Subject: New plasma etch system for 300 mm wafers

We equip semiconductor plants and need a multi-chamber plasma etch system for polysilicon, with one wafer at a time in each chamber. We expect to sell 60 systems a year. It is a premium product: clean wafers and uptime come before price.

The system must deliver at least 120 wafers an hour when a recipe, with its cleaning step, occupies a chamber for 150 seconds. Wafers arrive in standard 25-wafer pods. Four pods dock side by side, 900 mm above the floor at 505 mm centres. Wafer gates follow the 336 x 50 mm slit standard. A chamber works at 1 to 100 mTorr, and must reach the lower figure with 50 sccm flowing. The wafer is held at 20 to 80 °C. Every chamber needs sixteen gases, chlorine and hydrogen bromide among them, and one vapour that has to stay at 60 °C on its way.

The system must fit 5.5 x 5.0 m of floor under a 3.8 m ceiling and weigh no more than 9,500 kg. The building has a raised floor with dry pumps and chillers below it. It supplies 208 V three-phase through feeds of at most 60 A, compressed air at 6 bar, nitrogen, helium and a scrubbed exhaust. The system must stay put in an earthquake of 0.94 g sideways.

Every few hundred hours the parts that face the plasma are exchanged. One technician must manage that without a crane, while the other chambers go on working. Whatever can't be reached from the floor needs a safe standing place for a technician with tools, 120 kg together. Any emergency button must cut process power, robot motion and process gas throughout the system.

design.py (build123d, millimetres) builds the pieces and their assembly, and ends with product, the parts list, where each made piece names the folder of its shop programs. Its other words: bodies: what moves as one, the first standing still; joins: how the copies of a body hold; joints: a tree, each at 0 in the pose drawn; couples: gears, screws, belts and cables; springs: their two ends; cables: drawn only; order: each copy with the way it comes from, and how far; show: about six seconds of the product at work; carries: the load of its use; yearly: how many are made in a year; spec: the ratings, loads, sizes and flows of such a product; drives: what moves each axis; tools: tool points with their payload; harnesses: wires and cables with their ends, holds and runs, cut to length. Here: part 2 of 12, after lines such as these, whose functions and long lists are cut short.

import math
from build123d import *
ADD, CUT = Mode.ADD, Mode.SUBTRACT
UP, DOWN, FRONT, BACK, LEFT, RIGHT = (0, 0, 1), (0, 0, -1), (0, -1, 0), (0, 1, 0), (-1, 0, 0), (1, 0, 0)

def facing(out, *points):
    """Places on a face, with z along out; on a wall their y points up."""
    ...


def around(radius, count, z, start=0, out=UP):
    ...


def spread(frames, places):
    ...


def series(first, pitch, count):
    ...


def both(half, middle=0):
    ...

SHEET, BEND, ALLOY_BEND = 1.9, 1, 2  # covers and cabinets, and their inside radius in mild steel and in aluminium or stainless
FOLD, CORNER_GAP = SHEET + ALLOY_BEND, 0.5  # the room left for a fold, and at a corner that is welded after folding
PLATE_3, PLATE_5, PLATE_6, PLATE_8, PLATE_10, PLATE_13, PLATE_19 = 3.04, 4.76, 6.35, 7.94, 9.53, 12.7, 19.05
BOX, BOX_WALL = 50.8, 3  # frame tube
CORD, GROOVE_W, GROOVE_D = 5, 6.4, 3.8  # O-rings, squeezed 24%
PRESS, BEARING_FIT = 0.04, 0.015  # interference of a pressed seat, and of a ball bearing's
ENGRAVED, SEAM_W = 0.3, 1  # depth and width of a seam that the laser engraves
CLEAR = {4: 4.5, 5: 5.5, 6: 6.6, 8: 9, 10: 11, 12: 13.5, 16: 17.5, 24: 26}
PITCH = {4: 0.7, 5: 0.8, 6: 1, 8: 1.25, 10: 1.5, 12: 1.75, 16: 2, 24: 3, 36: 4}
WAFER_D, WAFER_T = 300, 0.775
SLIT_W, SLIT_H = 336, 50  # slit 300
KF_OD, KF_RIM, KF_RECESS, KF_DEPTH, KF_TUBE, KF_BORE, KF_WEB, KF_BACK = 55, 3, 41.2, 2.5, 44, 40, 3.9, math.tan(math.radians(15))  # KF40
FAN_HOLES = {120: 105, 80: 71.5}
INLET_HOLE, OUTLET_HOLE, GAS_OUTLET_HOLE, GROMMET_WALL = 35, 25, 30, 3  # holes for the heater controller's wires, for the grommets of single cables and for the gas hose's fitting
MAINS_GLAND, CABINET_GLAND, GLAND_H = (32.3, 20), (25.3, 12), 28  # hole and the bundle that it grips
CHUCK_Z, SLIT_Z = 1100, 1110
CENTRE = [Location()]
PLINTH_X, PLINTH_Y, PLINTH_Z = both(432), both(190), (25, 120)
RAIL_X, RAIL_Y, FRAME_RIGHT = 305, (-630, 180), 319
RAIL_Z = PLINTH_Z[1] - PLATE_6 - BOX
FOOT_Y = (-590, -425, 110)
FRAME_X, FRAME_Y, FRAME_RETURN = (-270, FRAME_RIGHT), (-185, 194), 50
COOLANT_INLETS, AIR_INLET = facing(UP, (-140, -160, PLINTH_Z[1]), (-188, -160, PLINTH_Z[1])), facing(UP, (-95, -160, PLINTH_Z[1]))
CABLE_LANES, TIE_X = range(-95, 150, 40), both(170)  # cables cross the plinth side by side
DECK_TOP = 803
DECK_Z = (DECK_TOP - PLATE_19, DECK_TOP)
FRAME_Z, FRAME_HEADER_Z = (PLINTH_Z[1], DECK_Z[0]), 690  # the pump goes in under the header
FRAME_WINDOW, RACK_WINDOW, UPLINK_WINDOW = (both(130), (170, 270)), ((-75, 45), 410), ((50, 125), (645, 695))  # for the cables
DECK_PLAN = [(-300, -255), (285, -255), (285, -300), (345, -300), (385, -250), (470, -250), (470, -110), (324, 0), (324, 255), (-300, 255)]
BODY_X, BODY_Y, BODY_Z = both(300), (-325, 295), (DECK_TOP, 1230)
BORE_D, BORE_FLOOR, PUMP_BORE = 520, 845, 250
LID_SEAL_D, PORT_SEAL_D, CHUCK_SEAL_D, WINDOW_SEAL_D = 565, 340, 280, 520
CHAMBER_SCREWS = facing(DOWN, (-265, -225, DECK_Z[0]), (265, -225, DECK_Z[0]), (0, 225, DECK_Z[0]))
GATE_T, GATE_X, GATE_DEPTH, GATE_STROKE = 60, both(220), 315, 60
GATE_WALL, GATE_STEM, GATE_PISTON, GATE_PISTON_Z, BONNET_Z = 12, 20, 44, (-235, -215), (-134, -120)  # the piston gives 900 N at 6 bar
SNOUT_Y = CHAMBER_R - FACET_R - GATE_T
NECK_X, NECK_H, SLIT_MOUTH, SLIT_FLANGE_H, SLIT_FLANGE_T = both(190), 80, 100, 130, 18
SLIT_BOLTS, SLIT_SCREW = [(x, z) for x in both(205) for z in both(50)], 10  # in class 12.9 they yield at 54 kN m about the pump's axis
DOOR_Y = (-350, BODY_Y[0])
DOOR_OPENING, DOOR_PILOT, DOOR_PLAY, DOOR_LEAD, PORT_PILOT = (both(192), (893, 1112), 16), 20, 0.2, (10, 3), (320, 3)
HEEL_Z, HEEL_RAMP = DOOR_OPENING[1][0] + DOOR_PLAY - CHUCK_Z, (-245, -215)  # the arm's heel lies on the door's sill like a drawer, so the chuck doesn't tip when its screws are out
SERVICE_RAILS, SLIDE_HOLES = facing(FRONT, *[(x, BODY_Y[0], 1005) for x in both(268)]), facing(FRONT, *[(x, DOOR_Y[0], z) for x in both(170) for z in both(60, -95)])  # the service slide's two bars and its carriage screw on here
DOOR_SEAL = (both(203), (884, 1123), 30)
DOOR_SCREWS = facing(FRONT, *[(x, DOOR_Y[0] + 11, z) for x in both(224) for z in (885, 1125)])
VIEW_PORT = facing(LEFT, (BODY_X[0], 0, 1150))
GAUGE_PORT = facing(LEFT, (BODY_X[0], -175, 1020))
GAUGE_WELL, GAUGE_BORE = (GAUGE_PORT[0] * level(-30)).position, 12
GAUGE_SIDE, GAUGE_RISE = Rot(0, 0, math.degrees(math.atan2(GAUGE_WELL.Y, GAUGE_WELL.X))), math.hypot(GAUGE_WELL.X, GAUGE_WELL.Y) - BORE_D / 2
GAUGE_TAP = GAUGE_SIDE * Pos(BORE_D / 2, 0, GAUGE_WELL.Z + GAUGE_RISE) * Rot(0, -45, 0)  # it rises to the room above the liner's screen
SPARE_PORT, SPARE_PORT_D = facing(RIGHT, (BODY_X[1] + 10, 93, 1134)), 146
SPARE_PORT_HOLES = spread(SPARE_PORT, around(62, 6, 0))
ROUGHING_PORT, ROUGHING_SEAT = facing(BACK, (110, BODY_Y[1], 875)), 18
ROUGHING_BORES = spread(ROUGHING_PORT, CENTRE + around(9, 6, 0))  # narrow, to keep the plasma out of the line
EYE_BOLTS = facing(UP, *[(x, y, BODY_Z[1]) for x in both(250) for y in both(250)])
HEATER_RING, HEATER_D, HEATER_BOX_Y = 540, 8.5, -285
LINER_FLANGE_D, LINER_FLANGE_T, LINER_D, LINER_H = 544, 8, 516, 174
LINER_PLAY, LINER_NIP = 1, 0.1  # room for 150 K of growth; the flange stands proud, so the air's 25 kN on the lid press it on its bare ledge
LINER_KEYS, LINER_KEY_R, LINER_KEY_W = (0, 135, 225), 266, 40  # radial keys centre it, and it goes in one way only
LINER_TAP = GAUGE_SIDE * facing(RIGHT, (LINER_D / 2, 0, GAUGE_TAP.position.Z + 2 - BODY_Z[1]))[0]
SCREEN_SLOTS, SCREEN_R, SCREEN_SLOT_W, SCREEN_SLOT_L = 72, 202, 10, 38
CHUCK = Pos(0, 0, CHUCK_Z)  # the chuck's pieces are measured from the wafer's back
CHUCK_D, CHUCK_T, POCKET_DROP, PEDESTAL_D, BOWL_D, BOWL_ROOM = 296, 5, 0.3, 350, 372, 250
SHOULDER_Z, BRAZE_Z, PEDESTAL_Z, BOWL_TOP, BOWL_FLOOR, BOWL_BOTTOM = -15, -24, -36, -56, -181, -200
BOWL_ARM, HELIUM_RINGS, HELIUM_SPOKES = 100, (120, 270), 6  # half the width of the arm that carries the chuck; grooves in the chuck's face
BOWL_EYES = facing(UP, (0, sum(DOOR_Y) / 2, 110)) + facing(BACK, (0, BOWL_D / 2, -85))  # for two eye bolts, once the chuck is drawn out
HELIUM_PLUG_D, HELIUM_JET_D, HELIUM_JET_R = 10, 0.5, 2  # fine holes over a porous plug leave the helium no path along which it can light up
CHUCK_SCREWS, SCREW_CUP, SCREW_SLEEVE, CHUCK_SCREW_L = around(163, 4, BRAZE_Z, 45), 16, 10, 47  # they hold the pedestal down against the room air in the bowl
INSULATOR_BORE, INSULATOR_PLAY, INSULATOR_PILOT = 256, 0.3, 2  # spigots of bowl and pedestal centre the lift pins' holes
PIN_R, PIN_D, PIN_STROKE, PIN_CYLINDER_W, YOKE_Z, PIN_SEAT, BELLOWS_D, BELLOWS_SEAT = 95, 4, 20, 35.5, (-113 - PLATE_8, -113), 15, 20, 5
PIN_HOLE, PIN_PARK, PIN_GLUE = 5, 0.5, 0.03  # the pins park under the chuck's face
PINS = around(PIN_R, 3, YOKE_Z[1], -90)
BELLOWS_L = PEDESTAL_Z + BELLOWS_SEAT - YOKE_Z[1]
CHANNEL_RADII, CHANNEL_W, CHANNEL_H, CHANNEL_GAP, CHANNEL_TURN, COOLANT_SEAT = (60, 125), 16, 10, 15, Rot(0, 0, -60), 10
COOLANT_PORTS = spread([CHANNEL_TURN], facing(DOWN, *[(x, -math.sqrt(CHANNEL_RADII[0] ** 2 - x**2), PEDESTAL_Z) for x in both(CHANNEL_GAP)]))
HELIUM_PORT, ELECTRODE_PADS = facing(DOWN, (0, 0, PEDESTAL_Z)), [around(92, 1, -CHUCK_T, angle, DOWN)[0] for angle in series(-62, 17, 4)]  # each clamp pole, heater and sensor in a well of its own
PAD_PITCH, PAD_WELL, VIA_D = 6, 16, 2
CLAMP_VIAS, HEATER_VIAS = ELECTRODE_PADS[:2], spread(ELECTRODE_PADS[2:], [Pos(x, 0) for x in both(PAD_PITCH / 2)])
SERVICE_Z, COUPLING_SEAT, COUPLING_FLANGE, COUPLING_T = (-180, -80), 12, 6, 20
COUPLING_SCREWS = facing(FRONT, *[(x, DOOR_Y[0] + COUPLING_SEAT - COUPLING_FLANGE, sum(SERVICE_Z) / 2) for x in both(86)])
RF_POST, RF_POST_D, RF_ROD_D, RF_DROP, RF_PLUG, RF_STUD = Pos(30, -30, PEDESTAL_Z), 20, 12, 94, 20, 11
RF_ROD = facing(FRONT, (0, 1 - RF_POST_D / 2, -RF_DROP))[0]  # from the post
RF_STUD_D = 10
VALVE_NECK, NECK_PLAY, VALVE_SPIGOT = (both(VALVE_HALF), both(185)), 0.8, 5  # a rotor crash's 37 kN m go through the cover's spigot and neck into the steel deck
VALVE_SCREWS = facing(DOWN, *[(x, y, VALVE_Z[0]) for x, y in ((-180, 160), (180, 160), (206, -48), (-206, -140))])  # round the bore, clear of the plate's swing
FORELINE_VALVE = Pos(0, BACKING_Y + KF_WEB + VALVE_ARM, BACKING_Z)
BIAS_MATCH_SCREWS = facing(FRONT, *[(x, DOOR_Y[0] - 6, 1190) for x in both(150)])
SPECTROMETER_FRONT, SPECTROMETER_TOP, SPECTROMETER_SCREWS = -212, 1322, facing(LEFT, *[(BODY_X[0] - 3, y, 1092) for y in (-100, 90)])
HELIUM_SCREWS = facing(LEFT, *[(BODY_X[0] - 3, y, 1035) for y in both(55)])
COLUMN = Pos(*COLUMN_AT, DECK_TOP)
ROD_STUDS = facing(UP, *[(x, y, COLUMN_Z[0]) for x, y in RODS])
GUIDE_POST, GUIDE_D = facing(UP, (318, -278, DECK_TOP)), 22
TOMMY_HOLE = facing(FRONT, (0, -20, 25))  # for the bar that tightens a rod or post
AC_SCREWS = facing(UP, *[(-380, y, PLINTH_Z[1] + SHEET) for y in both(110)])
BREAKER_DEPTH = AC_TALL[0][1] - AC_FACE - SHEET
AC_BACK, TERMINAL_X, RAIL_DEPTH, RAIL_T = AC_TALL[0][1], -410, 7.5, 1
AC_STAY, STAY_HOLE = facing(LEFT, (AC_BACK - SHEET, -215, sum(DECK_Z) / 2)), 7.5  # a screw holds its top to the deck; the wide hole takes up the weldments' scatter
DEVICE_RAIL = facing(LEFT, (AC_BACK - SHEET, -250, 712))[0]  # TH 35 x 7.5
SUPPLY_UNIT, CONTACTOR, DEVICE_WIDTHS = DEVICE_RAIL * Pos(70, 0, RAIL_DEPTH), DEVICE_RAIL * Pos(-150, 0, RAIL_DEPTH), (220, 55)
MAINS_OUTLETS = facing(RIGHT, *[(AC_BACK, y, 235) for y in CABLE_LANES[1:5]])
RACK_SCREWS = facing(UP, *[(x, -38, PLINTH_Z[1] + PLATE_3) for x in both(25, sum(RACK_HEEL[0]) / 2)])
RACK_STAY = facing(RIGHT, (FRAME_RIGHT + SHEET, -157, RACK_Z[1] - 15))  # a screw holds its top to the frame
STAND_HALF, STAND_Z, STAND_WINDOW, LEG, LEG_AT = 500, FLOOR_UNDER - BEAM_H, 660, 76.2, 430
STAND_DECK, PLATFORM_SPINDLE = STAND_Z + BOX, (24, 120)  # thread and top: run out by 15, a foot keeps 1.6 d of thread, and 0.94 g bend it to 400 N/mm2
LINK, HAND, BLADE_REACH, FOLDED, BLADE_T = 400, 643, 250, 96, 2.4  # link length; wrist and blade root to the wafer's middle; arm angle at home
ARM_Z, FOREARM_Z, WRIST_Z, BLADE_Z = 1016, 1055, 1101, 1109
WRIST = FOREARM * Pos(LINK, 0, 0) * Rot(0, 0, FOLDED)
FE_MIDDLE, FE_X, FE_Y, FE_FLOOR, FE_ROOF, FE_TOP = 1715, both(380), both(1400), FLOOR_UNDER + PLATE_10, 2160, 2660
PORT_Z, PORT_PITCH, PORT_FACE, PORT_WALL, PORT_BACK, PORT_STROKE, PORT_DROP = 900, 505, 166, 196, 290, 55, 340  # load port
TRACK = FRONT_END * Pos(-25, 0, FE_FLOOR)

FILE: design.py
TRACK_HALF, FE_CONTROLLER, FE_CONTROLLER_SIZE = 980, Pos(25, -1240, FE_FLOOR), (370, 240)
TRACK_SCREWS = facing(UP, *[(x, y, 12) for x in both(115) for y in series(-940, 470, 5)])
AIR_ROBOT = TRACK * Pos(0, -PORT_PITCH / 2, 90)
AIR_ROBOT_SCREWS = facing(UP, *[(x, y, 15) for x in both(70) for y in both(135)])
AIR_LINK, AIR_HAND, AIR_FOLDED, AIR_REACH, AIR_ARM_Z = 240, 340, 115, 58, 810
AIR_UPPER_ARM = AIR_ROBOT * Pos(0, 0, AIR_ARM_Z) * Rot(0, 0, AIR_FOLDED)
AIR_FOREARM = AIR_UPPER_ARM * Pos(AIR_LINK, 0, 47) * Rot(0, 0, -2 * AIR_FOLDED)
AIR_WRIST = AIR_FOREARM * Pos(AIR_LINK, 0, 37) * Rot(0, 0, AIR_FOLDED)
AIR_BLADE = Pos(AIR_HAND - BLADE_REACH, 0, 15)
BLADES = [WRIST * Pos(HAND - BLADE_REACH, 0, BLADE_Z), AIR_WRIST * AIR_BLADE]
ALIGNER, ALIGNER_REACH = Pos(FE_X[0] + PLATE_3, 1200, 980), 200
ALIGNER_SCREWS = facing(LEFT, *[(-PLATE_3, y, 70) for y in both(45)])
TOUCH_PANEL, FRONT_STOP, LIGHT_TOWER = facing(RIGHT, *[(FE_X[1], y, z) for y, z in ((-1200, 1520), (-1150, 1250), (-1315, 1850))])  # the operator's place
TOUCH_WINDOW, TOWER_BUSH, TOWER_SCREWS = (both(110.5), both(155)), 12, facing(UP, *[(0, y, 6) for y in both(27)])
CABINET_X, CABINET_Z, CABINET_SEAM = (-144, 337), (143, 1700), 808
DEAD_FRONT = FE_Y[0] - SHEET - BREAKER_DEPTH
CABINET_Y = (DEAD_FRONT - 24, FE_Y[0])
UPRIGHT, UPRIGHT_X = 25.4, (-110, 290)  # two bars of the front end's frame carry the cabinet
UPRIGHTS = [Pos(x, FE_Y[0] + SHEET + UPRIGHT / 2, FE_FLOOR) for x in UPRIGHT_X]
CABINET_SCREWS = facing(FRONT, *[(x, FE_Y[0] - SHEET, z) for x in UPRIGHT_X for z in (320, 1580)])
CABINET_HINGE = Pos(CABINET_X[1] - SHEET - 3, CABINET_Y[0] - 3, CABINET_SEAM + 3)
CABINET_OPEN, CABINET_DOOR_W, CABINET_DOOR_H = 90, 471, 884
CABINET_DOOR = CABINET_HINGE * Rot(0, 0, CABINET_OPEN)
CABINET_LATCHES = facing(FRONT, (-340, 3, 30), (-340, 3, CABINET_DOOR_H - 30))
DOOR_HOLES = [(x, z) for x in (-115, -80) for z in (650, 690)]
POWER_BUTTONS, BUTTON_WINDOW = facing(FRONT, (-345, 3, 403)), (both(50), both(25))
CABINET_ROWS = [place * Rot(0, 0, 90) for place in facing(FRONT, (172, DEAD_FRONT, 1168), (172, DEAD_FRONT, 1472))]
DEAD_FRONT_Z, DEAD_FRONT_SCREWS = (CABINET_SEAM - 10, 1662), facing(FRONT, *[(250, DEAD_FRONT - SHEET, z) for z in (838, 1635)])
KEEPERS, BLANKING_PLATE = facing(LEFT, *[(CABINET_X[0], DEAD_FRONT + 11, z) for z in (880, 1564)]), facing(LEFT, (CABINET_X[0], -1480, 1086))
KEEPER_WINDOW = (both(14.5), both(28))
LAMP_STRIP, LAMPS, LAMP_PITCH, LAMP_D = facing(FRONT, (42, DEAD_FRONT, 871))[0], 7, 29, 14
LOWER_PANEL_SCREWS = facing(FRONT, *[(CABINET_X[1] - 24, CABINET_Y[0] - SHEET, z) for z in (183, 775)])
ISOLATOR = facing(FRONT, (267, CABINET_Y[0] - SHEET, 660))
ISOLATOR_DEPTH, ISOLATOR_SHAFT = CABINET_Y[1] - CABINET_Y[0], 8  # the switch stands on the cabinet's back
ISOLATOR_SCREWS, HANDLE_SCREWS = facing(UP, *[(x, y, 3 - ISOLATOR_DEPTH) for x in both(45) for y in both(72)]), facing(UP, *[(x, 0, 16) for x in both(26)])
POWER_RAIL, COMPUTER_RAIL = facing(FRONT, *[(96, FE_Y[0] - SHEET, z) for z in (900, 400)])
WIDE_PLACE, NARROW_PLACE = DEVICE_RAIL.inverse() * SUPPLY_UNIT, DEVICE_RAIL.inverse() * CONTACTOR
MIDDLE_PLACE, SAFETY_W = Pos(-81.25, 0, RAIL_DEPTH), 66.5  # between the rail's inner end stops
CABINET_INLET, CABINET_AIR = facing(DOWN, (305, -1490, CABINET_Z[0])), facing(DOWN, (80, -1480, CABINET_Z[0]))
CABLE_WAY, AIR_WAY = facing(FRONT, (-20, FE_Y[0], 1400)), facing(FRONT, (20, FE_Y[0], 540))  # into the front end
CABLE_WINDOW = (both(60), both(44), 24)
WALL_COUPLERS, CABINET_COUPLERS = facing(LEFT, *[(FE_X[0], y, 1860) for y in (-1304, -1332)]), facing(LEFT, *[(CABINET_X[0], y, 240) for y in (-1430, -1458)])
ROOF_HOLE = facing(UP, (10, -1355, PLATE_3))
EARTH_STUD, DEAD_FRONT_STUD = facing(FRONT, (190, FE_Y[0] - SHEET, 250)) + facing(BACK, (-70, DEAD_FRONT, 1200))
PANEL_STUDS = facing(FRONT, (0, FE_Y[0] - SHEET, 660)) + facing(BACK, (-90, CABINET_Y[0], 660))  # they earth the lower panel


# ---------------------------------------------------------------- Sketches and features
def filleted(points, radii, closed):
    """A wire through the points, with each corner rounded by its radius."""
    points, stops = [Vector(p) for p in points], []
    for k, (p, r) in enumerate(zip(points, radii)):
        if not r or not closed and k in (0, len(points) - 1):
            stops.append([p])
            continue
        a, b = (points[k - 1] - p).normalized(), (points[(k + 1) % len(points)] - p).normalized()
        half = math.acos(a.dot(b)) / 2
        stops.append([p + a * (r / math.tan(half)), p + (a + b).normalized() * (r / math.sin(half) - r), p + b * (r / math.tan(half))])
    edges = []
    for k, stop in enumerate(stops):
        if len(stop) == 3:
            edges.append(Edge.make_three_point_arc(*stop))
        onward = stops[(k + 1) % len(stops)][0]
        if (closed or k + 1 < len(stops)) and (onward - stop[-1]).length > 1e-6:
            edges.append(Edge.make_line(stop[-1], onward))
    return Wire(edges)


def outline(*corners):
    """A sketch with corners (u, v) or (u, v, radius)."""
    if sum(a[0] * b[1] - a[1] * b[0] for a, b in zip(corners, corners[1:] + corners[:1])) < 0:
        corners = corners[::-1]
    return Face(filleted([c[:2] for c in corners], [c[2] if len(c) > 2 else 0 for c in corners], True))


def rect(us, vs, r=0):
    return outline((us[0], vs[0], r), (us[1], vs[0], r), (us[1], vs[1], r), (us[0], vs[1], r))


def square(side, r=0):
    return rect(both(side / 2), both(side / 2), r)


def disc(d, u=0, v=0):
    return Face(Wire.make_circle(d / 2, Plane((u, v, 0))))


def polygon(sides, across_flats, r=0):
    corner = Vector(across_flats / 2, across_flats / 2 * math.tan(math.pi / sides))
    return outline(*[(p.X, p.Y, r) for p in (corner.rotate(Axis.Z, 360 / sides * k) for k in range(sides))])


def lever(d0, d1, length):
    """Two circles on the u axis and their tangents."""
    lean = (d0 - d1) / 2 / length
    a, b = Vector(lean, math.sqrt(1 - lean**2)), Vector(lean, -math.sqrt(1 - lean**2))
    far = Vector(length, 0)
    return Face(Wire([Edge.make_three_point_arc(a * (d0 / 2), (-d0 / 2, 0), b * (d0 / 2)), Edge.make_line(b * (d0 / 2), far + b * (d1 / 2)),
                      Edge.make_three_point_arc(far + b * (d1 / 2), (length + d1 / 2, 0), far + a * (d1 / 2)), Edge.make_line(far + a * (d1 / 2), a * (d0 / 2))]))


def polar(sketch, count, start=0):
    return [Rot(0, 0, start + 360 / count * k) * sketch for k in range(count)]


def arc_slot(radius, start, end, width, u=0):
    """A slot with round ends along an arc about (u, 0), anticlockwise from start to end."""
    spot = lambda r, angle, past=0: Vector(u, 0) + Vector(r, past).rotate(Axis.Z, angle)
    inner, outer, middle = radius - width / 2, radius + width / 2, (start + end) / 2
    stops = [spot(outer, start), spot(outer, middle), spot(outer, end), spot(radius, end, width / 2), spot(inner, end), spot(inner, middle), spot(inner, start), spot(radius, start, -width / 2)]
    return Face(Wire([Edge.make_three_point_arc(stops[k], stops[k + 1], stops[(k + 2) % 8]) for k in range(0, 8, 2)]))


def grown(sketch, by):
    return Face(sketch.outer_wire().offset_2d(by))


def groove(sketch):
    """An O-ring groove along the sketch's rim."""
    rim = sketch.outer_wire()
    return Face(rim.offset_2d(GROOVE_W / 2), [rim.offset_2d(-GROOVE_W / 2)])


def ring(outside, inside):
    return Face(Wire.make_circle(outside / 2), [Wire.make_circle(inside / 2)])


def prism(axis, sketches, span, mode=ADD):
    """Extrudes over a span of the axis. Sketches are in (y, z) for x, (x, z) for y and (x, y) for z."""
    low, high = sorted(span)
    plane = {"x": Plane.YZ.offset(low), "y": Plane.XZ.offset(-high), "z": Plane.XY.offset(low)}[axis]
    faces = [plane * face for sketch in (sketches if isinstance(sketches, list) else [sketches]) for face in sketch.faces()]
    extrude(faces, amount=high - low, dir=plane.z_dir, mode=mode)


def block(xs, ys, zs, mode=ADD, r=0):
    prism("z", rect(xs, ys, r), zs, mode)


def turned(*profile, mode=ADD):
    revolve(Plane.XZ * outline(*profile), Axis.Z, mode=mode)


def seal_groove(d, face, into=-1):
    prism("z", ring(d + GROOVE_W, d - GROOVE_W), (face, face + into * GROOVE_D), CUT)


def dovetail(middle, face, into=-1):
    """The section of a groove that keeps its O-ring."""
    floor = face + into * GROOVE_D
    return [(middle - 2.2, face), (middle - 4.4, floor), (middle + 4.4, floor), (middle + 2.2, face)]


def drill(places, d, depth, start=0):
    """Holes under the places, from start to depth."""
    extrude([place * Pos(0, 0, -depth) * disc(d) for place in places], amount=depth - start, mode=CUT)


def drill_points(places, d, depth):
    with Locations(*spread(places, [Pos(0, 0, -depth - 0.15 * d)])):
        Cone(0, d / 2, 0.3 * d, mode=CUT)


def pierce(places, sketches, depth=2 * SHEET):
    """Cut-outs in the sheet at the places."""
    extrude([place * Pos(0, 0, -depth) * face for place in places for sketch in sketches for face in sketch.faces()], amount=2 * depth, mode=CUT)


def engrave(places, sketches):
    """Lines in the face of a sheet that has to stay shut."""
    pierce(places, sketches, ENGRAVED)


def bent(axis, path, span, t=SHEET, r=BEND):
    """Folded sheet; the path follows the face that lies outside at the first bend."""
    points = [Vector(p) for p in path]
    ways = [(b - a).normalized() for a, b in zip(points, points[1:])]
    turns = [math.copysign(1, a.cross(b).Z) for a, b in zip(ways, ways[1:])]
    inward = [Vector(-w.Y, w.X) * turns[0] for w in (ways[0], *ways, ways[-1])]
    other = [p + (a + b) * (t / (1 + a.dot(b))) for p, a, b in zip(points, inward, inward[1:])]
    radii = [(0, 0), *((r + t, r) if turn == turns[0] else (r, r + t) for turn in turns), (0, 0)]
    prism(axis, outline(*[(p.X, p.Y, k[0]) for p, k in zip(points, radii)], *[(p.X, p.Y, k[1]) for p, k in zip(other, radii)][::-1]), span)


def tab(axis, path, span, r=BEND):
    """A short flange on a wall's edge, with a relief at both sides; the path is a point of the wall, the corner and the tip."""
    root, corner = Vector(path[0]), Vector(path[1])
    back = (root - corner).normalized()
    side, deep = Vector(-back.Y, back.X) * SHEET, corner + back * (FOLD + 1)
    prism(axis, outline(*[(p.X, p.Y) for p in (corner - side, corner + side, deep + side, deep - side)]), (span[0] - 2, span[1] + 2), CUT)
    bent(axis, path, span, r=r)


def folded_top(plan, top, sketch):
    """A cover's top folds from its front wall, the plan's second side, and is welded to the others."""
    (left, front), (right, _) = plan[1:3]
    tab("x", [(front, top - 10), (front, top), (front + 20, top)], (left + FOLD + 2, right - FOLD), ALLOY_BEND)
    prism("z", sketch - rect((left, plan[-1][0]), (front, front + FOLD + 2)), (top - SHEET, top))


def pan(xs, ys, zs, face, bare=(), r=BEND, t=SHEET):
    """A sheet on one face ("+z") of the box, with a flange along each side that isn't bare."""
    spans, n, fold = dict(zip("xyz", (xs, ys, zs))), face[1], max(FOLD, t + r)
    tip, base = spans[n] if face[0] == "+" else spans[n][::-1]
    others = [a for a in "xyz" if a != n]
    for a, b in (others, others[::-1]):
        path = [(spans[a][0], tip)] * ("-" + a not in bare) + [(spans[a][0], base), (spans[a][1], base)] + [(spans[a][1], tip)] * ("+" + a not in bare)
        if len(path) > 2:
            bent(b, [p if a < n else p[::-1] for p in path], (spans[b][0] + fold * ("-" + b not in bare), spans[b][1] - fold * ("+" + b not in bare)), t, r)


def tube(path, d, wall=0):
    start = Plane(path.position_at(0), z_dir=path.tangent_at(0))
    sweep(start * (ring(d, d - 2 * wall) if wall else disc(d)), path)


def centre_line(points, radius):
    return filleted(points, [radius] * len(points), False)


def stud_end(d, length, relief=0, pitch=None):
    """The profile of a chamfered stud below z = 0, with a thread relief that ends so far under the shoulder."""
    pitch = pitch or PITCH[d]
    r, root, top = d / 2, round(d / 2 - 0.7 * pitch, 1), -relief - round(1.7 * pitch)
    return [(0, -length), (root - 0.2, -length), (r, r - root + 0.2 - length), (r, top), (root, top), (root, -relief), *[(r, -relief), (r, 0)] * bool(relief)]


def kf_flange():
    """The profile of a KF40 flange whose face is z = 0, from the bore round to the tube."""
    return [(KF_BORE / 2, KF_DEPTH), (KF_RECESS / 2, KF_DEPTH), (KF_RECESS / 2, 0), (KF_OD / 2, 0), (KF_OD / 2, KF_RIM), (KF_TUBE / 2, KF_RIM + KF_BACK * (KF_OD - KF_TUBE) / 2)]


def captive_screws(places, d, length):
    """A bought unit's own screws are one solid with it."""
    extrude([place * disc(1.9 * d) for place in places], amount=0.6 * d)
    extrude([place * disc(d) for place in places], amount=-length)
    extrude([place * Pos(0, 0, 0.2 * d) * polygon(6, 0.6 * d) for place in places], amount=d, mode=CUT)


def panel_pull(x, z):
    """A bow handle on a generator's front panel."""
    bow = lambda half, out, r: outline((x - half, -3), (x - half, -out, r), (x + half, -out, r), (x + half, -3))
    prism("z", bow(56, 43, 18) - bow(48, 35, 10), both(4.5, z))


def tie_holes(places, across):
    """A cable tie goes through each pair."""
    return spread(places, [Pos(Vector(across) * side) for side in both(7)])


def box_tube(side, length):
    prism("z", square(side, 2 * BOX_WALL) - square(side - 2 * BOX_WALL, BOX_WALL), (0, length))


def rivet_holes(axis, spots, face):
    """The rivets themselves aren't drawn."""
    prism(axis, [disc(5, *spot) for spot in spots], (face, face + SHEET), CUT)


def fan_rivets(fans, size):
    return spread(fans, [Pos(u, v, SHEET) for u in both(FAN_HOLES[size] / 2) for v in both(FAN_HOLES[size] / 2)])


def fan_guard(fans, size):
    bars = polar(rect(both(size), both(1.5)), 4, 45)[:2]
    pierce(fans, [ring(d, d - 12) - bars for d in range(size - 4, 30, -16)])
    drill(fan_rivets(fans, size), 5, SHEET)


def slit(z=0, corner=8):
    """Slit 300, with room at its ends for the cutter's radius."""
    return rect(both(SLIT_W / 2 + 6), both(SLIT_H / 2, z), corner)


def slit_screws(y, z=0):
    return facing(FRONT, *[(x, y, z + v) for x, v in SLIT_BOLTS])


def seen_from(datum, places):
    return spread([datum.inverse()], places)


# ---------------------------------------------------------------- Standard parts
def make_cap_screw(d, length):
    head, key = {4: (7, 3), 5: (8.5, 4), 6: (10, 5), 8: (13, 6), 10: (16, 8), 12: (18, 10), 16: (24, 14)}[d]
    with BuildPart() as screw:
        turned((0, -length), (d / 2, -length), (d / 2, 0), (head / 2, 0), (head / 2, d), (0, d))
        prism("z", polygon(6, key), (0.45 * d, d), CUT)
    return screw.part


def make_button_screw(d, length):
    head, high, key = {4: (7.6, 2.2, 2.5), 5: (9.5, 2.75, 3), 6: (10.5, 3.3, 4)}[d]
    with BuildPart() as screw:
        turned((0, -length), (d / 2, -length), (d / 2, 0), (head / 2, 0), (head / 2, 0.4), (0.7 * key, high), (0, high))
        prism("z", polygon(6, key), (0.4 * high, high), CUT)
    return screw.part


def cord_section(cord=CORD):
    return polygon(12, cord)  # the round cord is faceted


def make_o_ring(bore, cord=CORD):
    with BuildPart() as seal:
        revolve(Plane.XZ * Pos((bore + cord) / 2, 0) * cord_section(cord), Axis.Z)
    return seal.part


def laid_o_ring(sketch):
    line = sketch.outer_wire()
    with BuildPart() as seal:
        sweep(Plane(line.position_at(0), UP, line.tangent_at(0)) * cord_section(), line)
    return seal.part


def foot_spindle():
    """The lock nut is one solid with the spindle, tight under the frame."""
    turned((0, 0), (32, 0), (32, 11), (14, 26), (8, 26), (8, 112), (0, 112))
    prism("z", polygon(6, 24), (26, 35))
    prism("z", polygon(6, 24), (RAIL_Z - 13, RAIL_Z))


def make_levelling_foot():
    with BuildPart() as foot:
        foot_spindle()
    return foot.part


def anchor_plate(t):
    block((-140, 45), both(75), (0, t))
    prism("z", [disc(14, -115, y) for y in both(50)], (0, t), CUT)


def make_anchored_foot():
    with BuildPart() as foot:
        foot_spindle()
        anchor_plate(6)
    return foot.part


def make_platform_foot():
    """Its lock nut too is one solid with the spindle."""
    d, top = PLATFORM_SPINDLE
    with BuildPart() as foot:
        turned((0, 0), (40, 0), (40, 14), (22, 24), (d / 2, 24), (d / 2, top), (0, top))
        prism("z", polygon(6, 36), (24, 35))
        prism("z", polygon(6, 36), (STAND_Z - 12, STAND_Z))
        anchor_plate(10)
    return foot.part


def grommet_section(wall):
    """From the hole's edge: the flange lies on the face z = 0, and the lip snaps behind the wall."""
    return [(-GROMMET_WALL, 2.5), (4, 2.5), (4, 0), (0, 0), (0, -wall), (1.2, -wall), (-0.5, -wall - 3), (-GROMMET_WALL, -wall - 3)]


def round_grommet(hole, wall=SHEET):
    with BuildPart() as grommet:
        turned(*[(hole / 2 + u, v) for u, v in grommet_section(wall)])
    return grommet.part


def cable_gland(hole, grip):
    """Body, sealing insert and cap nut are one solid, drawn tight on the bundle."""
    r = hole / 2
    with BuildPart() as gland:
        turned((grip / 2, GLAND_H), (r, GLAND_H, 4), (r, -SHEET), (r + 0.5, -SHEET), (r - 0.5, -12), (r - 1.5, -12), (r - 1.5, 4), (grip / 2, 4))
        for span in ((0, 7), (12, 22)):
            prism("z", polygon(6, round(hole) + 5) - disc(hole - 1), span)
    return gland.part


def make_mains_gland():
    return cable_gland(*MAINS_GLAND)


def make_cabinet_gland():
    return cable_gland(*CABINET_GLAND)


def make_roof_grommet():
    return round_grommet(OUTLET_HOLE, PLATE_3)


def make_outlet_grommet():
    bush, places = round_grommet(OUTLET_HOLE), seen_from(MAINS_OUTLETS[0], MAINS_OUTLETS)
    with BuildPart() as strip:
        prism("z", lever(OUTLET_HOLE + 12, OUTLET_HOLE + 12, places[-1].position.X) - [place * disc(OUTLET_HOLE) for place in places], (0, 2.5))
        add([place * bush for place in places])
    return strip.part


def make_cable_way_grommet():
    with BuildPart() as grommet:
        sweep(Plane.XZ * Pos(CABLE_WINDOW[0][1], 0) * outline(*grommet_section(2 * SHEET)), rect(*CABLE_WINDOW).outer_wire())
    return grommet.part


def fan_blades(size):
    return polar(outline((0.15 * size, -5), (0.45 * size, -0.1 * size), (0.42 * size, 0.18 * size), (0.15 * size, 5)), 7)


def axial_fan(size):
    """Frame, rotor and the four split rivets are one solid."""
    with BuildPart() as fan:
        prism("z", square(size, 5) - disc(size - 4), (-25, 0))
        prism("z", polar(rect((0, size / 2 - 1), both(2.5)), 4), (-25, -22))
        prism("z", disc(0.36 * size), (-25, -3))
        prism("z", fan_blades(size), (-13, -11))
        for rivet in fan_rivets(CENTRE, size):
            revolve(rivet * (Plane.XZ * outline((0, -SHEET), (2.4, -SHEET), (2.4, 0), (3, 0), (2, 2.5), (0, 2.5))), Axis(rivet))
            block(both(0.7, rivet.position.X), both(3, rivet.position.Y), (0, 5), CUT)
    return fan.part


def make_match_fan():
    return axial_fan(120)


def make_hood_fan():
    return axial_fan(120)


def make_bias_fan():
    return axial_fan(80)


def make_wafer():
    with BuildPart() as wafer:
        prism("z", disc(WAFER_D) - outline((WAFER_D / 2 - 1, 0), (WAFER_D / 2 + 1, -2), (WAFER_D / 2 + 1, 2)), (0, WAFER_T))
    return wafer.part


# ---------------------------------------------------------------- Module frame
def foreline_fork():
    """It keeps the foreline, and with it the valve, from turning in the pump's clamp."""
    y, slot = FORELINE_VALVE.position.Y, KF_TUBE + 0.2
    return rect(both(KF_TUBE), (0, y + KF_TUBE / 2), 6) - Pos(0, y) * Rot(0, 0, 90) * lever(slot, slot, KF_TUBE)


def make_plinth():
    with BuildPart() as plinth:
        bent("y", [(PLINTH_X[0], PLINTH_Z[0]), (PLINTH_X[0], PLINTH_Z[1]), (PLINTH_X[1], PLINTH_Z[1]), (PLINTH_X[1], PLINTH_Z[0])], PLINTH_Y, PLATE_6, 8)
        prism("z", foreline_fork(), (PLINTH_Z[1] - PLATE_6, PLINTH_Z[1]))
        drill(AC_SCREWS, 6, 12)
        drill(RACK_SCREWS, 8, 12)
        drill(COOLANT_INLETS, 32, PLATE_6)  # the hoses come up from under the raised floor
        drill(AIR_INLET, 22, PLATE_6)
        drill(tie_holes(facing(UP, *[(x, y, PLINTH_Z[1]) for x in TIE_X for y in CABLE_LANES]), BACK), 7, PLATE_6)
    return plinth.part


def make_frame_rail():
    with BuildPart() as rail:
        block(both(BOX / 2), RAIL_Y, (0, BOX))
        prism("z", [disc(16, 0, y) for y in FOOT_Y], (0, BOX), CUT)
    return rail.part


def make_frame_side():
    """Both sides and the header between them are one folded plate. A rotor crash shears each side with 64 kN; beside its windows it yields at 120 kN."""
    (left, right), (front, back), (floor, _) = FRAME_X, FRAME_Y, FRAME_Z
    ((near, far), (low, high)), ((first, second), top), gap = FRAME_WINDOW, RACK_WINDOW, (left + FRAME_RETURN, right - FRAME_RETURN)
    rack_window = [(near, low), (far, low), (far, high), (second, high), (second, top), (first, top), (first, high), (near, high)]
    with BuildPart() as side:
        bent("z", [(gap[0], front), (left, front), (left, back), (right, back), (right, front), (gap[1], front)], FRAME_Z, PLATE_8, 15)
        prism("y", outline((gap[0], floor), (gap[1], floor), (gap[1], FRAME_HEADER_Z, 30), (gap[0], FRAME_HEADER_Z, 30)), (0, back), CUT)
        prism("x", [rect(*FRAME_WINDOW, 20), rect(*UPLINK_WINDOW, 20)], (left, left + PLATE_8), CUT)
        prism("x", outline(*[(y, z, 20) for y, z in rack_window]), (right - PLATE_8, right), CUT)
        drill(RACK_STAY, 6, 12)
    return side.part


def make_frame_deck():
    with BuildPart() as deck:
        prism("z", outline(*[(x, y, 10) for x, y in DECK_PLAN]), DECK_Z)
        block((AC_BACK, BODY_X[0] + 10), both(20, AC_STAY[0].position.Y), DECK_Z, r=5)
        block(*[(low - NECK_PLAY, high + NECK_PLAY) for low, high in VALVE_NECK], DECK_Z, CUT, 20)
        drill(AC_STAY, 6, 16)
        drill(CHAMBER_SCREWS, CLEAR[10], PLATE_19)
        drill(spread([COLUMN], ROD_STUDS), 16, 80)
        drill(GUIDE_POST, 12, PLATE_19)
    return deck.part


# ---------------------------------------------------------------- Chamber
def chamber_bore():
    """The turned inside, from the pump port's pilot up to the liner's ledge."""
    (floor, top), pilot = BODY_Z, PORT_PILOT[0] / 2
    step, ledge = floor + PORT_PILOT[1] + 0.5, top - LINER_FLANGE_T
    return [(pilot + 1, floor), (pilot, floor + 1), (pilot, step), (PUMP_BORE / 2, step), (PUMP_BORE / 2, BORE_FLOOR - 8), (PUMP_BORE / 2 + 8, BORE_FLOOR), (BORE_D / 2, BORE_FLOOR),
            (BORE_D / 2, ledge - 2), (BORE_D / 2 + 1, ledge), (LINER_KEY_R, ledge), (LINER_KEY_R, top)]


def keyed_disc(d, root, width):
    """A disc with a notch at each of the liner's keys."""
    plan = disc(d) - [Rot(0, 0, angle) * rect((root, d), both(width / 2), 2.5) for angle in LINER_KEYS]
    return plan.face().fillet_2d(2.5, [corner for corner in plan.face().vertices() if math.hypot(corner.X, corner.Y) > d / 2 - 0.01])


def liner_seat():
    return keyed_disc(LINER_FLANGE_D + 2 * LINER_PLAY, LINER_KEY_R, LINER_KEY_W)


def liner_flange():
    return keyed_disc(LINER_FLANGE_D, LINER_KEY_R - LINER_PLAY, LINER_KEY_W + 0.3)


def door_grooves():
    """The door seal's four dovetails, each as its axis, section and span, and the wider corners in which the cutter goes down."""
    (left, right), (low, top), r = DOOR_SEAL
    runs = [("x", [(y, z) for z, y in dovetail(height, BODY_Y[0], 1)], (left + r, right - r)) for height in (low, top)] + [("z", dovetail(x, BODY_Y[0], 1), (low + r, top - r)) for x in (left, right)]
    centres = [(right - r, top - r), (left + r, top - r), (left + r, low + r), (right - r, low + r)]
    return runs, [Pos(*centre) * arc_slot(r, 90 * k, 90 * k + 90, 9) for k, centre in enumerate(centres)]


def heater_groove():
    """The heater is bedded in heat transfer cement."""
    return ring(*both(HEATER_D + 0.6, HEATER_RING)[::-1])


def slit_throat():
    return slit(SLIT_Z, 21)  # its corners take a cutter that reaches through the neck


def spare_port_boss():
    """It is left blind until a further sensor is fitted."""
    return disc(SPARE_PORT_D, *tuple(SPARE_PORT[0].position)[1:])


def make_chamber_body():
    runs, corners = door_grooves()
    with BuildPart() as body:
        block(BODY_X, BODY_Y, BODY_Z, r=10)
        block(GATE_X, (BODY_Y[1], SNOUT_Y), both(NECK_H / 2, SLIT_Z))
        block(GATE_X, (SNOUT_Y - SLIT_FLANGE_T, SNOUT_Y), both(SLIT_FLANGE_H / 2, SLIT_Z))
        prism("x", spare_port_boss(), (BODY_X[1], SPARE_PORT[0].position.X))
        turned((0, BODY_Z[0]), *chamber_bore(), (0, BODY_Z[1]), mode=CUT)
        prism("z", liner_seat(), (BODY_Z[1] - LINER_FLANGE_T, BODY_Z[1]), CUT)
        turned(*dovetail(LID_SEAL_D / 2, BODY_Z[1]), mode=CUT)
        prism("z", heater_groove(), (DECK_TOP, DECK_TOP + HEATER_D), CUT)
        prism("y", slit_throat(), (0, SNOUT_Y), CUT)
        prism("y", slit(SLIT_Z), (SNOUT_Y - SLIT_MOUTH, SNOUT_Y), CUT)
        prism("y", rect(*DOOR_OPENING), (BODY_Y[0], 0), CUT)  # the chuck goes in here
        prism("y", corners, (BODY_Y[0], BODY_Y[0] + GROOVE_D), CUT)
        for axis, section, span in runs:
            prism(axis, outline(*section), span, CUT)
        drill(SERVICE_RAILS, 16, 40)
        drill(slit_screws(SNOUT_Y - SLIT_FLANGE_T, SLIT_Z), CLEAR[SLIT_SCREW], SLIT_FLANGE_T)
        drill(CHAMBER_SCREWS, 10, 42)
        drill(VALVE_SCREWS, 12, 156)
        drill(DOOR_SCREWS, 10, 38)
        drill(EYE_BOLTS, 12, 30)
        drill(VIEW_PORT, 20, 50)
        drill(SPECTROMETER_SCREWS + HELIUM_SCREWS + SPARE_PORT_HOLES, 6, 21)
        drill(GAUGE_PORT, 16, 18)
        drill(GAUGE_PORT, GAUGE_BORE, 44)
        drill([GAUGE_TAP], GAUGE_BORE - 2, GAUGE_RISE * math.sqrt(2), -GAUGE_BORE)
        drill(ROUGHING_PORT, 30, ROUGHING_SEAT)
        drill(ROUGHING_BORES, 6, 80)
    return body.part


def make_wall_heater():
    with BuildPart() as heater:
        prism("z", ring(*both(HEATER_D, HEATER_RING)[::-1]), (0, HEATER_D))
        block(both(12), both(3, -HEATER_RING / 2), (-2, 2))
        block(both(30), both(22, HEATER_BOX_Y), (-26, -1), r=3)  # terminal box
    return heater.part

def liner_profile():
    """The outside from the screen up, and the inside from the screen's bore up."""
    r, bore, floor = LINER_D / 2, BOWL_D / 2 + 2, 6 - LINER_H
    return [(r - 2, -LINER_H), (r, 2 - LINER_H), (r, -LINER_FLANGE_T), (LINER_FLANGE_D / 2, -LINER_FLANGE_T), (LINER_FLANGE_D / 2, LINER_NIP)], [(bore, -LINER_H), (bore, floor), (r - 5, floor), (r - 5, LINER_NIP)]


def screen_slots():
    """The screen passes gas and holds the plasma back."""
    return polar(Pos(SCREEN_R, 0) * lever(SCREEN_SLOT_W, SCREEN_SLOT_W, SCREEN_SLOT_L), SCREEN_SLOTS)


def make_liner():
    outside, inside = liner_profile()
    with BuildPart() as liner:
        turned(*outside, *inside[::-1])
        prism("z", disc(LINER_FLANGE_D + 10) - liner_flange(), (-LINER_FLANGE_T, LINER_NIP), CUT)
        prism("z", screen_slots(), (-LINER_H, 0), CUT)
        drill([LINER_TAP], GAUGE_BORE, 10)
        prism("y", slit(SLIT_Z - BODY_Z[1]), (0, LINER_D / 2), CUT)
        drill(seen_from(Pos(0, 0, BODY_Z[1]), VIEW_PORT), 20, 60)
    return liner.part


def door_plate():
    return rect(both(240), (-235, 110), 12)


def door_pilot():
    """Its corners are rounder than the opening's, so that only its flats guide."""
    return Pos(0, -CHUCK_Z) * rect(*[(low + DOOR_PLAY, high - DOOR_PLAY) for low, high in DOOR_OPENING[:2]], 20)


def door_lead_ins():
    """The wedges that come off the pilot's top and sides and off the heel, each as its axis, section and span."""
    (length, rise), tip, (start, end) = DOOR_LEAD, DOOR_Y[1] + DOOR_PILOT, HEEL_RAMP
    side, top = DOOR_OPENING[0][1] - DOOR_PLAY, DOOR_OPENING[1][1] - DOOR_PLAY - CHUCK_Z
    return [("x", [(tip - length, top), (tip, top), (tip, top - rise)], both(side)), ("x", [(start, HEEL_Z), (end, HEEL_Z), (end, BOWL_BOTTOM)], both(side)),
            *[("z", [(s * side, tip - length), (s * side, tip), (s * (side - rise), tip)], (HEEL_Z, top)) for s in (-1, 1)]]


def service_way():
    """RF, coolant, helium and air reach the chuck through the arm, at room pressure."""
    return rect(both(75), SERVICE_Z, 20)


def coupling_seat():
    return rect(both(98), SERVICE_Z, 20)


def insulator_pilot():
    return ring(INSULATOR_BORE - INSULATOR_PLAY, BOWL_ROOM)


def make_chuck_bowl():
    with BuildPart() as bowl:
        prism("z", disc(BOWL_D), (BOWL_BOTTOM, BOWL_TOP))
        prism("x", outline((DOOR_Y[1], HEEL_Z), (HEEL_RAMP[0], HEEL_Z), (HEEL_RAMP[1], BOWL_BOTTOM), (0, BOWL_BOTTOM), (0, BOWL_TOP), (DOOR_Y[1], BOWL_TOP)), both(BOWL_ARM))
        prism("y", door_plate(), DOOR_Y)
        prism("y", door_pilot(), (DOOR_Y[1], DOOR_Y[1] + DOOR_PILOT))
        fillet(bowl.edges().filter_by(Axis.Z).filter_by_position(Axis.X, *both(BOWL_ARM + 1)), 26)
        prism("z", disc(BOWL_ROOM), (BOWL_FLOOR, BOWL_TOP), CUT)
        prism("z", insulator_pilot(), (BOWL_TOP, BOWL_TOP + INSULATOR_PILOT))
        prism("y", service_way(), (DOOR_Y[0], 0), CUT)
        prism("y", coupling_seat(), (DOOR_Y[0], DOOR_Y[0] + COUPLING_SEAT), CUT)
        drill(COUPLING_SCREWS, 5, 18)
        for axis, section, span in door_lead_ins():
            prism(axis, outline(*section), span, CUT)
        drill(BOWL_EYES + SLIDE_HOLES, 10, 22)
        seal_groove(CHUCK_SEAL_D, BOWL_TOP)
        drill(seen_from(CHUCK, DOOR_SCREWS), CLEAR[10], 14)
        drill(seen_from(CHUCK, DOOR_SCREWS), 18, 0, -11)
        drill(seen_from(CHUCK, BIAS_MATCH_SCREWS), 8, 26)
        drill(CHUCK_SCREWS, 6, CHUCK_SCREW_L + 4)
        drill([Pos(0, 0, BOWL_FLOOR)], 10, 13)
    return bowl.part


def make_door_seal():
    return laid_o_ring(rect(*DOOR_SEAL))


def make_coupling_plate():
    """The chuck's lines end on its back; the bias match plugs onto its face."""
    face, seat = DOOR_Y[0], DOOR_Y[0] + COUPLING_SEAT
    with BuildPart() as plate:
        prism("y", grown(service_way(), -0.2), (face, face + COUPLING_T))
        prism("y", grown(coupling_seat(), -1), (seat - COUPLING_FLANGE, seat))
        drill([RF_POST * RF_ROD], RF_ROD_D + 4, 0, face)
        captive_screws(COUPLING_SCREWS, 5, 14)
    return plate.part


def make_chuck_insulator():
    with BuildPart() as insulator:
        prism("z", ring(BOWL_D, INSULATOR_BORE), (BOWL_TOP, PEDESTAL_Z))
        drill(CHUCK_SCREWS, SCREW_SLEEVE + 1, 40)
    return insulator.part


def make_chuck_screw():
    """The steel screw and the alumina cup that keeps it from the live pedestal are one solid."""
    rim, sleeve = SHOULDER_Z - BRAZE_Z - 0.2, BOWL_TOP - BRAZE_Z + 2
    with BuildPart() as screw:
        turned((0, -CHUCK_SCREW_L), (3, -CHUCK_SCREW_L), (3, sleeve), (SCREW_SLEEVE / 2, sleeve), (SCREW_SLEEVE / 2, 0), (SCREW_CUP / 2, 0), (SCREW_CUP / 2, rim), (5, rim), (5, 7), (0, 7))
        prism("z", polygon(6, 4), (4, 7), CUT)
    return screw.part


def pedestal_holes():
    """Bores for the lift pins and the electrode's leads."""
    drill(PINS, PIN_HOLE + 0.5, 0, YOKE_Z[1])
    drill(ELECTRODE_PADS, PAD_WELL, 0, PEDESTAL_Z)


def cooling_base_blank():
    with BuildPart() as blank:
        prism("z", disc(PEDESTAL_D), (PEDESTAL_Z, BRAZE_Z))
        prism("z", disc(INSULATOR_BORE - INSULATOR_PLAY), (PEDESTAL_Z - INSULATOR_PILOT, PEDESTAL_Z))
    return blank.part


def make_cooling_base():
    thick = BRAZE_Z - PEDESTAL_Z
    with BuildPart() as base:
        add(cooling_base_blank())
        prism("z", disc(BOWL_ROOM), (PEDESTAL_Z - INSULATOR_PILOT, PEDESTAL_Z), CUT)
        seal_groove(CHUCK_SEAL_D, PEDESTAL_Z, 1)
        pedestal_holes()
        drill(CHUCK_SCREWS, SCREW_SLEEVE + 1, thick)
        drill(PINS, BELLOWS_D + 0.4, 0, -BELLOWS_L)
        drill(COOLANT_PORTS, 14, COOLANT_SEAT)
        drill(COOLANT_PORTS, 8, thick)
        drill(HELIUM_PORT, 5, thick)
        drill([RF_POST], RF_STUD_D, 0, -thick)
    return base.part


def coolant_channel():
    """One way from port to port: half the inner ring, the outer ring, the other half."""
    (inner, near), (outer, far) = [(r, math.degrees(math.acos(CHANNEL_GAP / r))) for r in CHANNEL_RADII]
    links = [rect(both(CHANNEL_W / 2, x), [math.sqrt(r**2 - x**2) for r in CHANNEL_RADII]) for x in both(CHANNEL_GAP)]
    return [CHANNEL_TURN * sketch for sketch in (*polar(arc_slot(inner, -near, near, CHANNEL_W), 2), arc_slot(outer, 180 - far, 360 + far, CHANNEL_W), *links)]


def cooling_plate_blank():
    with BuildPart() as plate:
        turned((0, BRAZE_Z), (PEDESTAL_D / 2, BRAZE_Z), (PEDESTAL_D / 2, SHOULDER_Z), (CHUCK_D / 2, SHOULDER_Z), (CHUCK_D / 2, -CHUCK_T), (0, -CHUCK_T))
    return plate.part


def make_cooling_plate():
    with BuildPart() as plate:
        add(cooling_plate_blank())
        prism("z", coolant_channel(), (BRAZE_Z, BRAZE_Z + CHANNEL_H), CUT)
        pedestal_holes()
        drill(HELIUM_PORT, HELIUM_PLUG_D, -PEDESTAL_Z)
        drill(CHUCK_SCREWS, SCREW_CUP + 1, 0, BRAZE_Z)
    return plate.part


def make_helium_plug():
    """The porous core and its dense sleeve are one solid."""
    with BuildPart() as plug:
        prism("z", disc(HELIUM_PLUG_D - 0.1), (BRAZE_Z, -CHUCK_T))
    return plug.part


def chuck_plate(stock=0):
    """The clamp electrode, 1 mm under the face, and the heater and its sensor are 0.02 mm prints, fired in, which metallised vias reach.
    Grooves spread the helium, and the rim outside them seals it in."""
    with BuildPart() as plate:
        prism("z", disc(CHUCK_D + 2 * stock), (-CHUCK_T - stock, stock))
        prism("z", [ring(d + 2, d - 2) for d in HELIUM_RINGS] + polar(rect((0, HELIUM_RINGS[1] / 2), both(1)), HELIUM_SPOKES), (-0.5, stock), CUT)
        drill(PINS, PIN_HOLE, 0, YOKE_Z[1] - stock)
        drill(CLAMP_VIAS, VIA_D, CHUCK_T - 1, -stock)
        drill(HEATER_VIAS, VIA_D, CHUCK_T - 3, -stock)
        drill(around(HELIUM_JET_R, HELIUM_SPOKES, 0), HELIUM_JET_D, CHUCK_T + stock)
    return plate.part


def make_chuck_plate():
    return chuck_plate()


def make_rf_post():
    """It is pressed into the pedestal in a jig that aims the rod's hole along the arm."""
    r, end, shank = RF_POST_D / 2, RF_DROP + 14, (RF_STUD_D + PRESS) / 2
    with BuildPart() as post:
        turned((0, RF_STUD), (shank - 0.5, RF_STUD), (shank, RF_STUD - 1), (shank, 0), (r, 0), (r, 1 - end), (r - 1, -end), (0, -end))
        prism("x", [rect(both(1, y), (-end, -end + 28)) for y in both(r)], both(r), CUT)  # spanner flats; the rod seats on one
        drill([RF_ROD], 8, RF_POST_D)
    return post.part


def make_rf_rod():
    r, length = RF_ROD_D / 2, (RF_POST * RF_ROD).position.Y - DOOR_Y[0] + RF_PLUG
    with BuildPart() as rod:
        turned(*stud_end(8, 14), (r, 0), (r, length - 3), (r - 1.5, length), (0, length))
        drill([Pos(0, 0, length - 40) * TOMMY_HOLE[0]], 4, 40)
    return rod.part


def edge_ring_bore():
    bore, pocket, skirt = CHUCK_D / 2 + 0.25, WAFER_D / 2 + 0.5, PEDESTAL_D / 2 + 0.5  # wafer pocket 301
    return [(skirt, PEDESTAL_Z + 0.5), (skirt, SHOULDER_Z), (bore, SHOULDER_Z), (bore, -POCKET_DROP), (pocket, -POCKET_DROP), (pocket, 2)]


def make_edge_ring():
    with BuildPart() as edge:
        turned(*edge_ring_bore(), (BOWL_D / 2, 2, 2), (BOWL_D / 2, PEDESTAL_Z + 0.5))
    return edge.part


def make_lift_pin():
    r, tip = (PIN_D - PIN_GLUE) / 2, -YOKE_Z[1] - PIN_PARK
    with BuildPart() as pin:
        turned((0, -PIN_SEAT), (r, -PIN_SEAT), (r, tip, 0.5), (0, tip))
    return pin.part


def yoke_relief():
    return disc(2 * PIN_R - BELLOWS_D)


def pin_yoke_blank():
    with BuildPart() as blank:
        prism("z", polar(lever(36, BELLOWS_D, PIN_R), 3, -90), (YOKE_Z[1] - PLATE_19, YOKE_Z[1]))
        fillet([edge for edge in blank.edges().filter_by(Axis.Z) if math.hypot(edge.center().X, edge.center().Y) < PIN_R / 2], 20)
    return blank.part


def make_pin_yoke():
    with BuildPart() as yoke:
        add(pin_yoke_blank())
        prism("z", yoke_relief(), (YOKE_Z[1] - PLATE_19, YOKE_Z[0]), CUT)  # it leaves a boss under each pin
        prism("z", disc(8), YOKE_Z, CUT)
        drill(PINS, PIN_D, PIN_SEAT)
    return yoke.part


def make_pin_bellows():
    end, folds, wall, inside, outside = 5, 12, 0.3, 4.5, BELLOWS_D / 2
    pitch = (BELLOWS_L - 2 * end) / folds
    roots = [both(pitch / 4, end + pitch * (k + 0.5)) for k in range(folds)]
    skin = [corner for low, top in roots for corner in ((outside, low), (inside + wall, low), (inside + wall, top), (outside, top))]
    lining = [corner for low, top in roots for corner in ((outside - wall, low - wall), (inside, low - wall), (inside, top + wall), (outside - wall, top + wall))]
    with BuildPart() as bellows:
        turned((inside, 0), (outside, 0), *skin, (outside, BELLOWS_L), (inside, BELLOWS_L), *lining[-3:1:-1])
    return bellows.part


def make_pin_cylinder():
    with BuildPart() as body:
        prism("z", square(PIN_CYLINDER_W, 3.5), (0, 57))
        prism("z", disc(10), (-8, 0))
        prism("z", disc(10.2), (12, 57), CUT)
        drill(facing(FRONT, *[(0, -PIN_CYLINDER_W / 2, z) for z in (8, 49)]), 5, 4.5)
    return body.part


def make_pin_cylinder_rod():
    shoulder = YOKE_Z[0] - BOWL_FLOOR
    with BuildPart() as rod:
        turned((0, 12), (5, 12), (5, shoulder), (4, shoulder), (4, shoulder + PLATE_8), (0, shoulder + PLATE_8))
    return rod.part


def make_pressure_gauge():
    with BuildPart() as gauge:
        turned((3, -12), (8, -12), (8, 0), (10, 0), (10, 30), (41, 30), (41, 123), (39, 125), (0, 125), (0, 30), (3, 30))
        prism("z", polygon(6, 24) - disc(6), (0, 10))
    return gauge.part


def make_spectrometer():
    wall = BODY_X[0]
    with BuildPart() as unit:
        block((-420, wall - 3), (SPECTROMETER_FRONT, 110), (1108, SPECTROMETER_TOP), r=4)
        block((wall - 3, wall), (-120, 110), (1080, 1225))
        prism("x", disc(19.8, 0, VIEW_PORT[0].position.Z), (wall, wall + 30))  # sapphire window
        prism("x", disc(20, 0, VIEW_PORT[0].position.Z), (wall + 6, wall + 9))  # its seal, as squeezed
        prism("x", Pos(56, 1178) * ring(50, 18), (-420, -412), CUT)
        captive_screws(SPECTROMETER_SCREWS, 6, 16)
    return unit.part


def make_helium_controller():
    wall = BODY_X[0]
    with BuildPart() as unit:
        block((-420, wall - 3), (-75, 80), (845, 1020), r=4)
        block((wall - 3, wall), both(70), (850, 1047))
        captive_screws(HELIUM_SCREWS, 6, 16)
    return unit.part


def make_slit_valve():
    with BuildPart() as body:
        block(GATE_X, (0, GATE_T), (BONNET_Z[1], SLIT_FLANGE_H / 2))
        block(both(205), (0, GATE_T), BONNET_Z)
        block(both(100), (2, GATE_T - 2), (-GATE_DEPTH, BONNET_Z[0]))  # air actuator
        prism("z", [Pos(x, y) * polygon(6, 10) for x in both(190) + both(120) for y in both(22, GATE_T / 2)], (BONNET_Z[0] - 4, BONNET_Z[0]))  # bonnet bolts
        block(both(181), (GATE_WALL, GATE_T - GATE_WALL), (-114, 35), CUT)
        prism("z", disc(GATE_STEM + 0.1, 0, GATE_T / 2), (GATE_PISTON_Z[1], 0), CUT)
        prism("z", disc(GATE_PISTON + 0.1, 0, GATE_T / 2), (GATE_PISTON_Z[0] - GATE_STROKE, GATE_PISTON_Z[1]), CUT)
        prism("y", rect(both(SLIT_W / 2), both(SLIT_H / 2)), (0, GATE_T), CUT)
        drill(slit_screws(0), CLEAR[SLIT_SCREW], GATE_T)
    return body.part


def make_slit_gate():
    """Air in a vented chamber or lock presses it on its seat. The short move that clamps and frees the seal isn't drawn."""
    rim = lambda by: rect(both(SLIT_W / 2 + by), both(SLIT_H / 2 + by), by)
    with BuildPart() as gate:
        prism("y", rim(8), (GATE_WALL + 0.5, GATE_T - GATE_WALL - 1))
        prism("y", rim(6) - rim(2), (GATE_T - GATE_WALL - 1, GATE_T - GATE_WALL))  # bonded seal, as squeezed
        prism("z", disc(GATE_STEM, 0, GATE_T / 2), (GATE_PISTON_Z[1], 0))
        prism("z", disc(GATE_PISTON, 0, GATE_T / 2), GATE_PISTON_Z)
    return gate.part
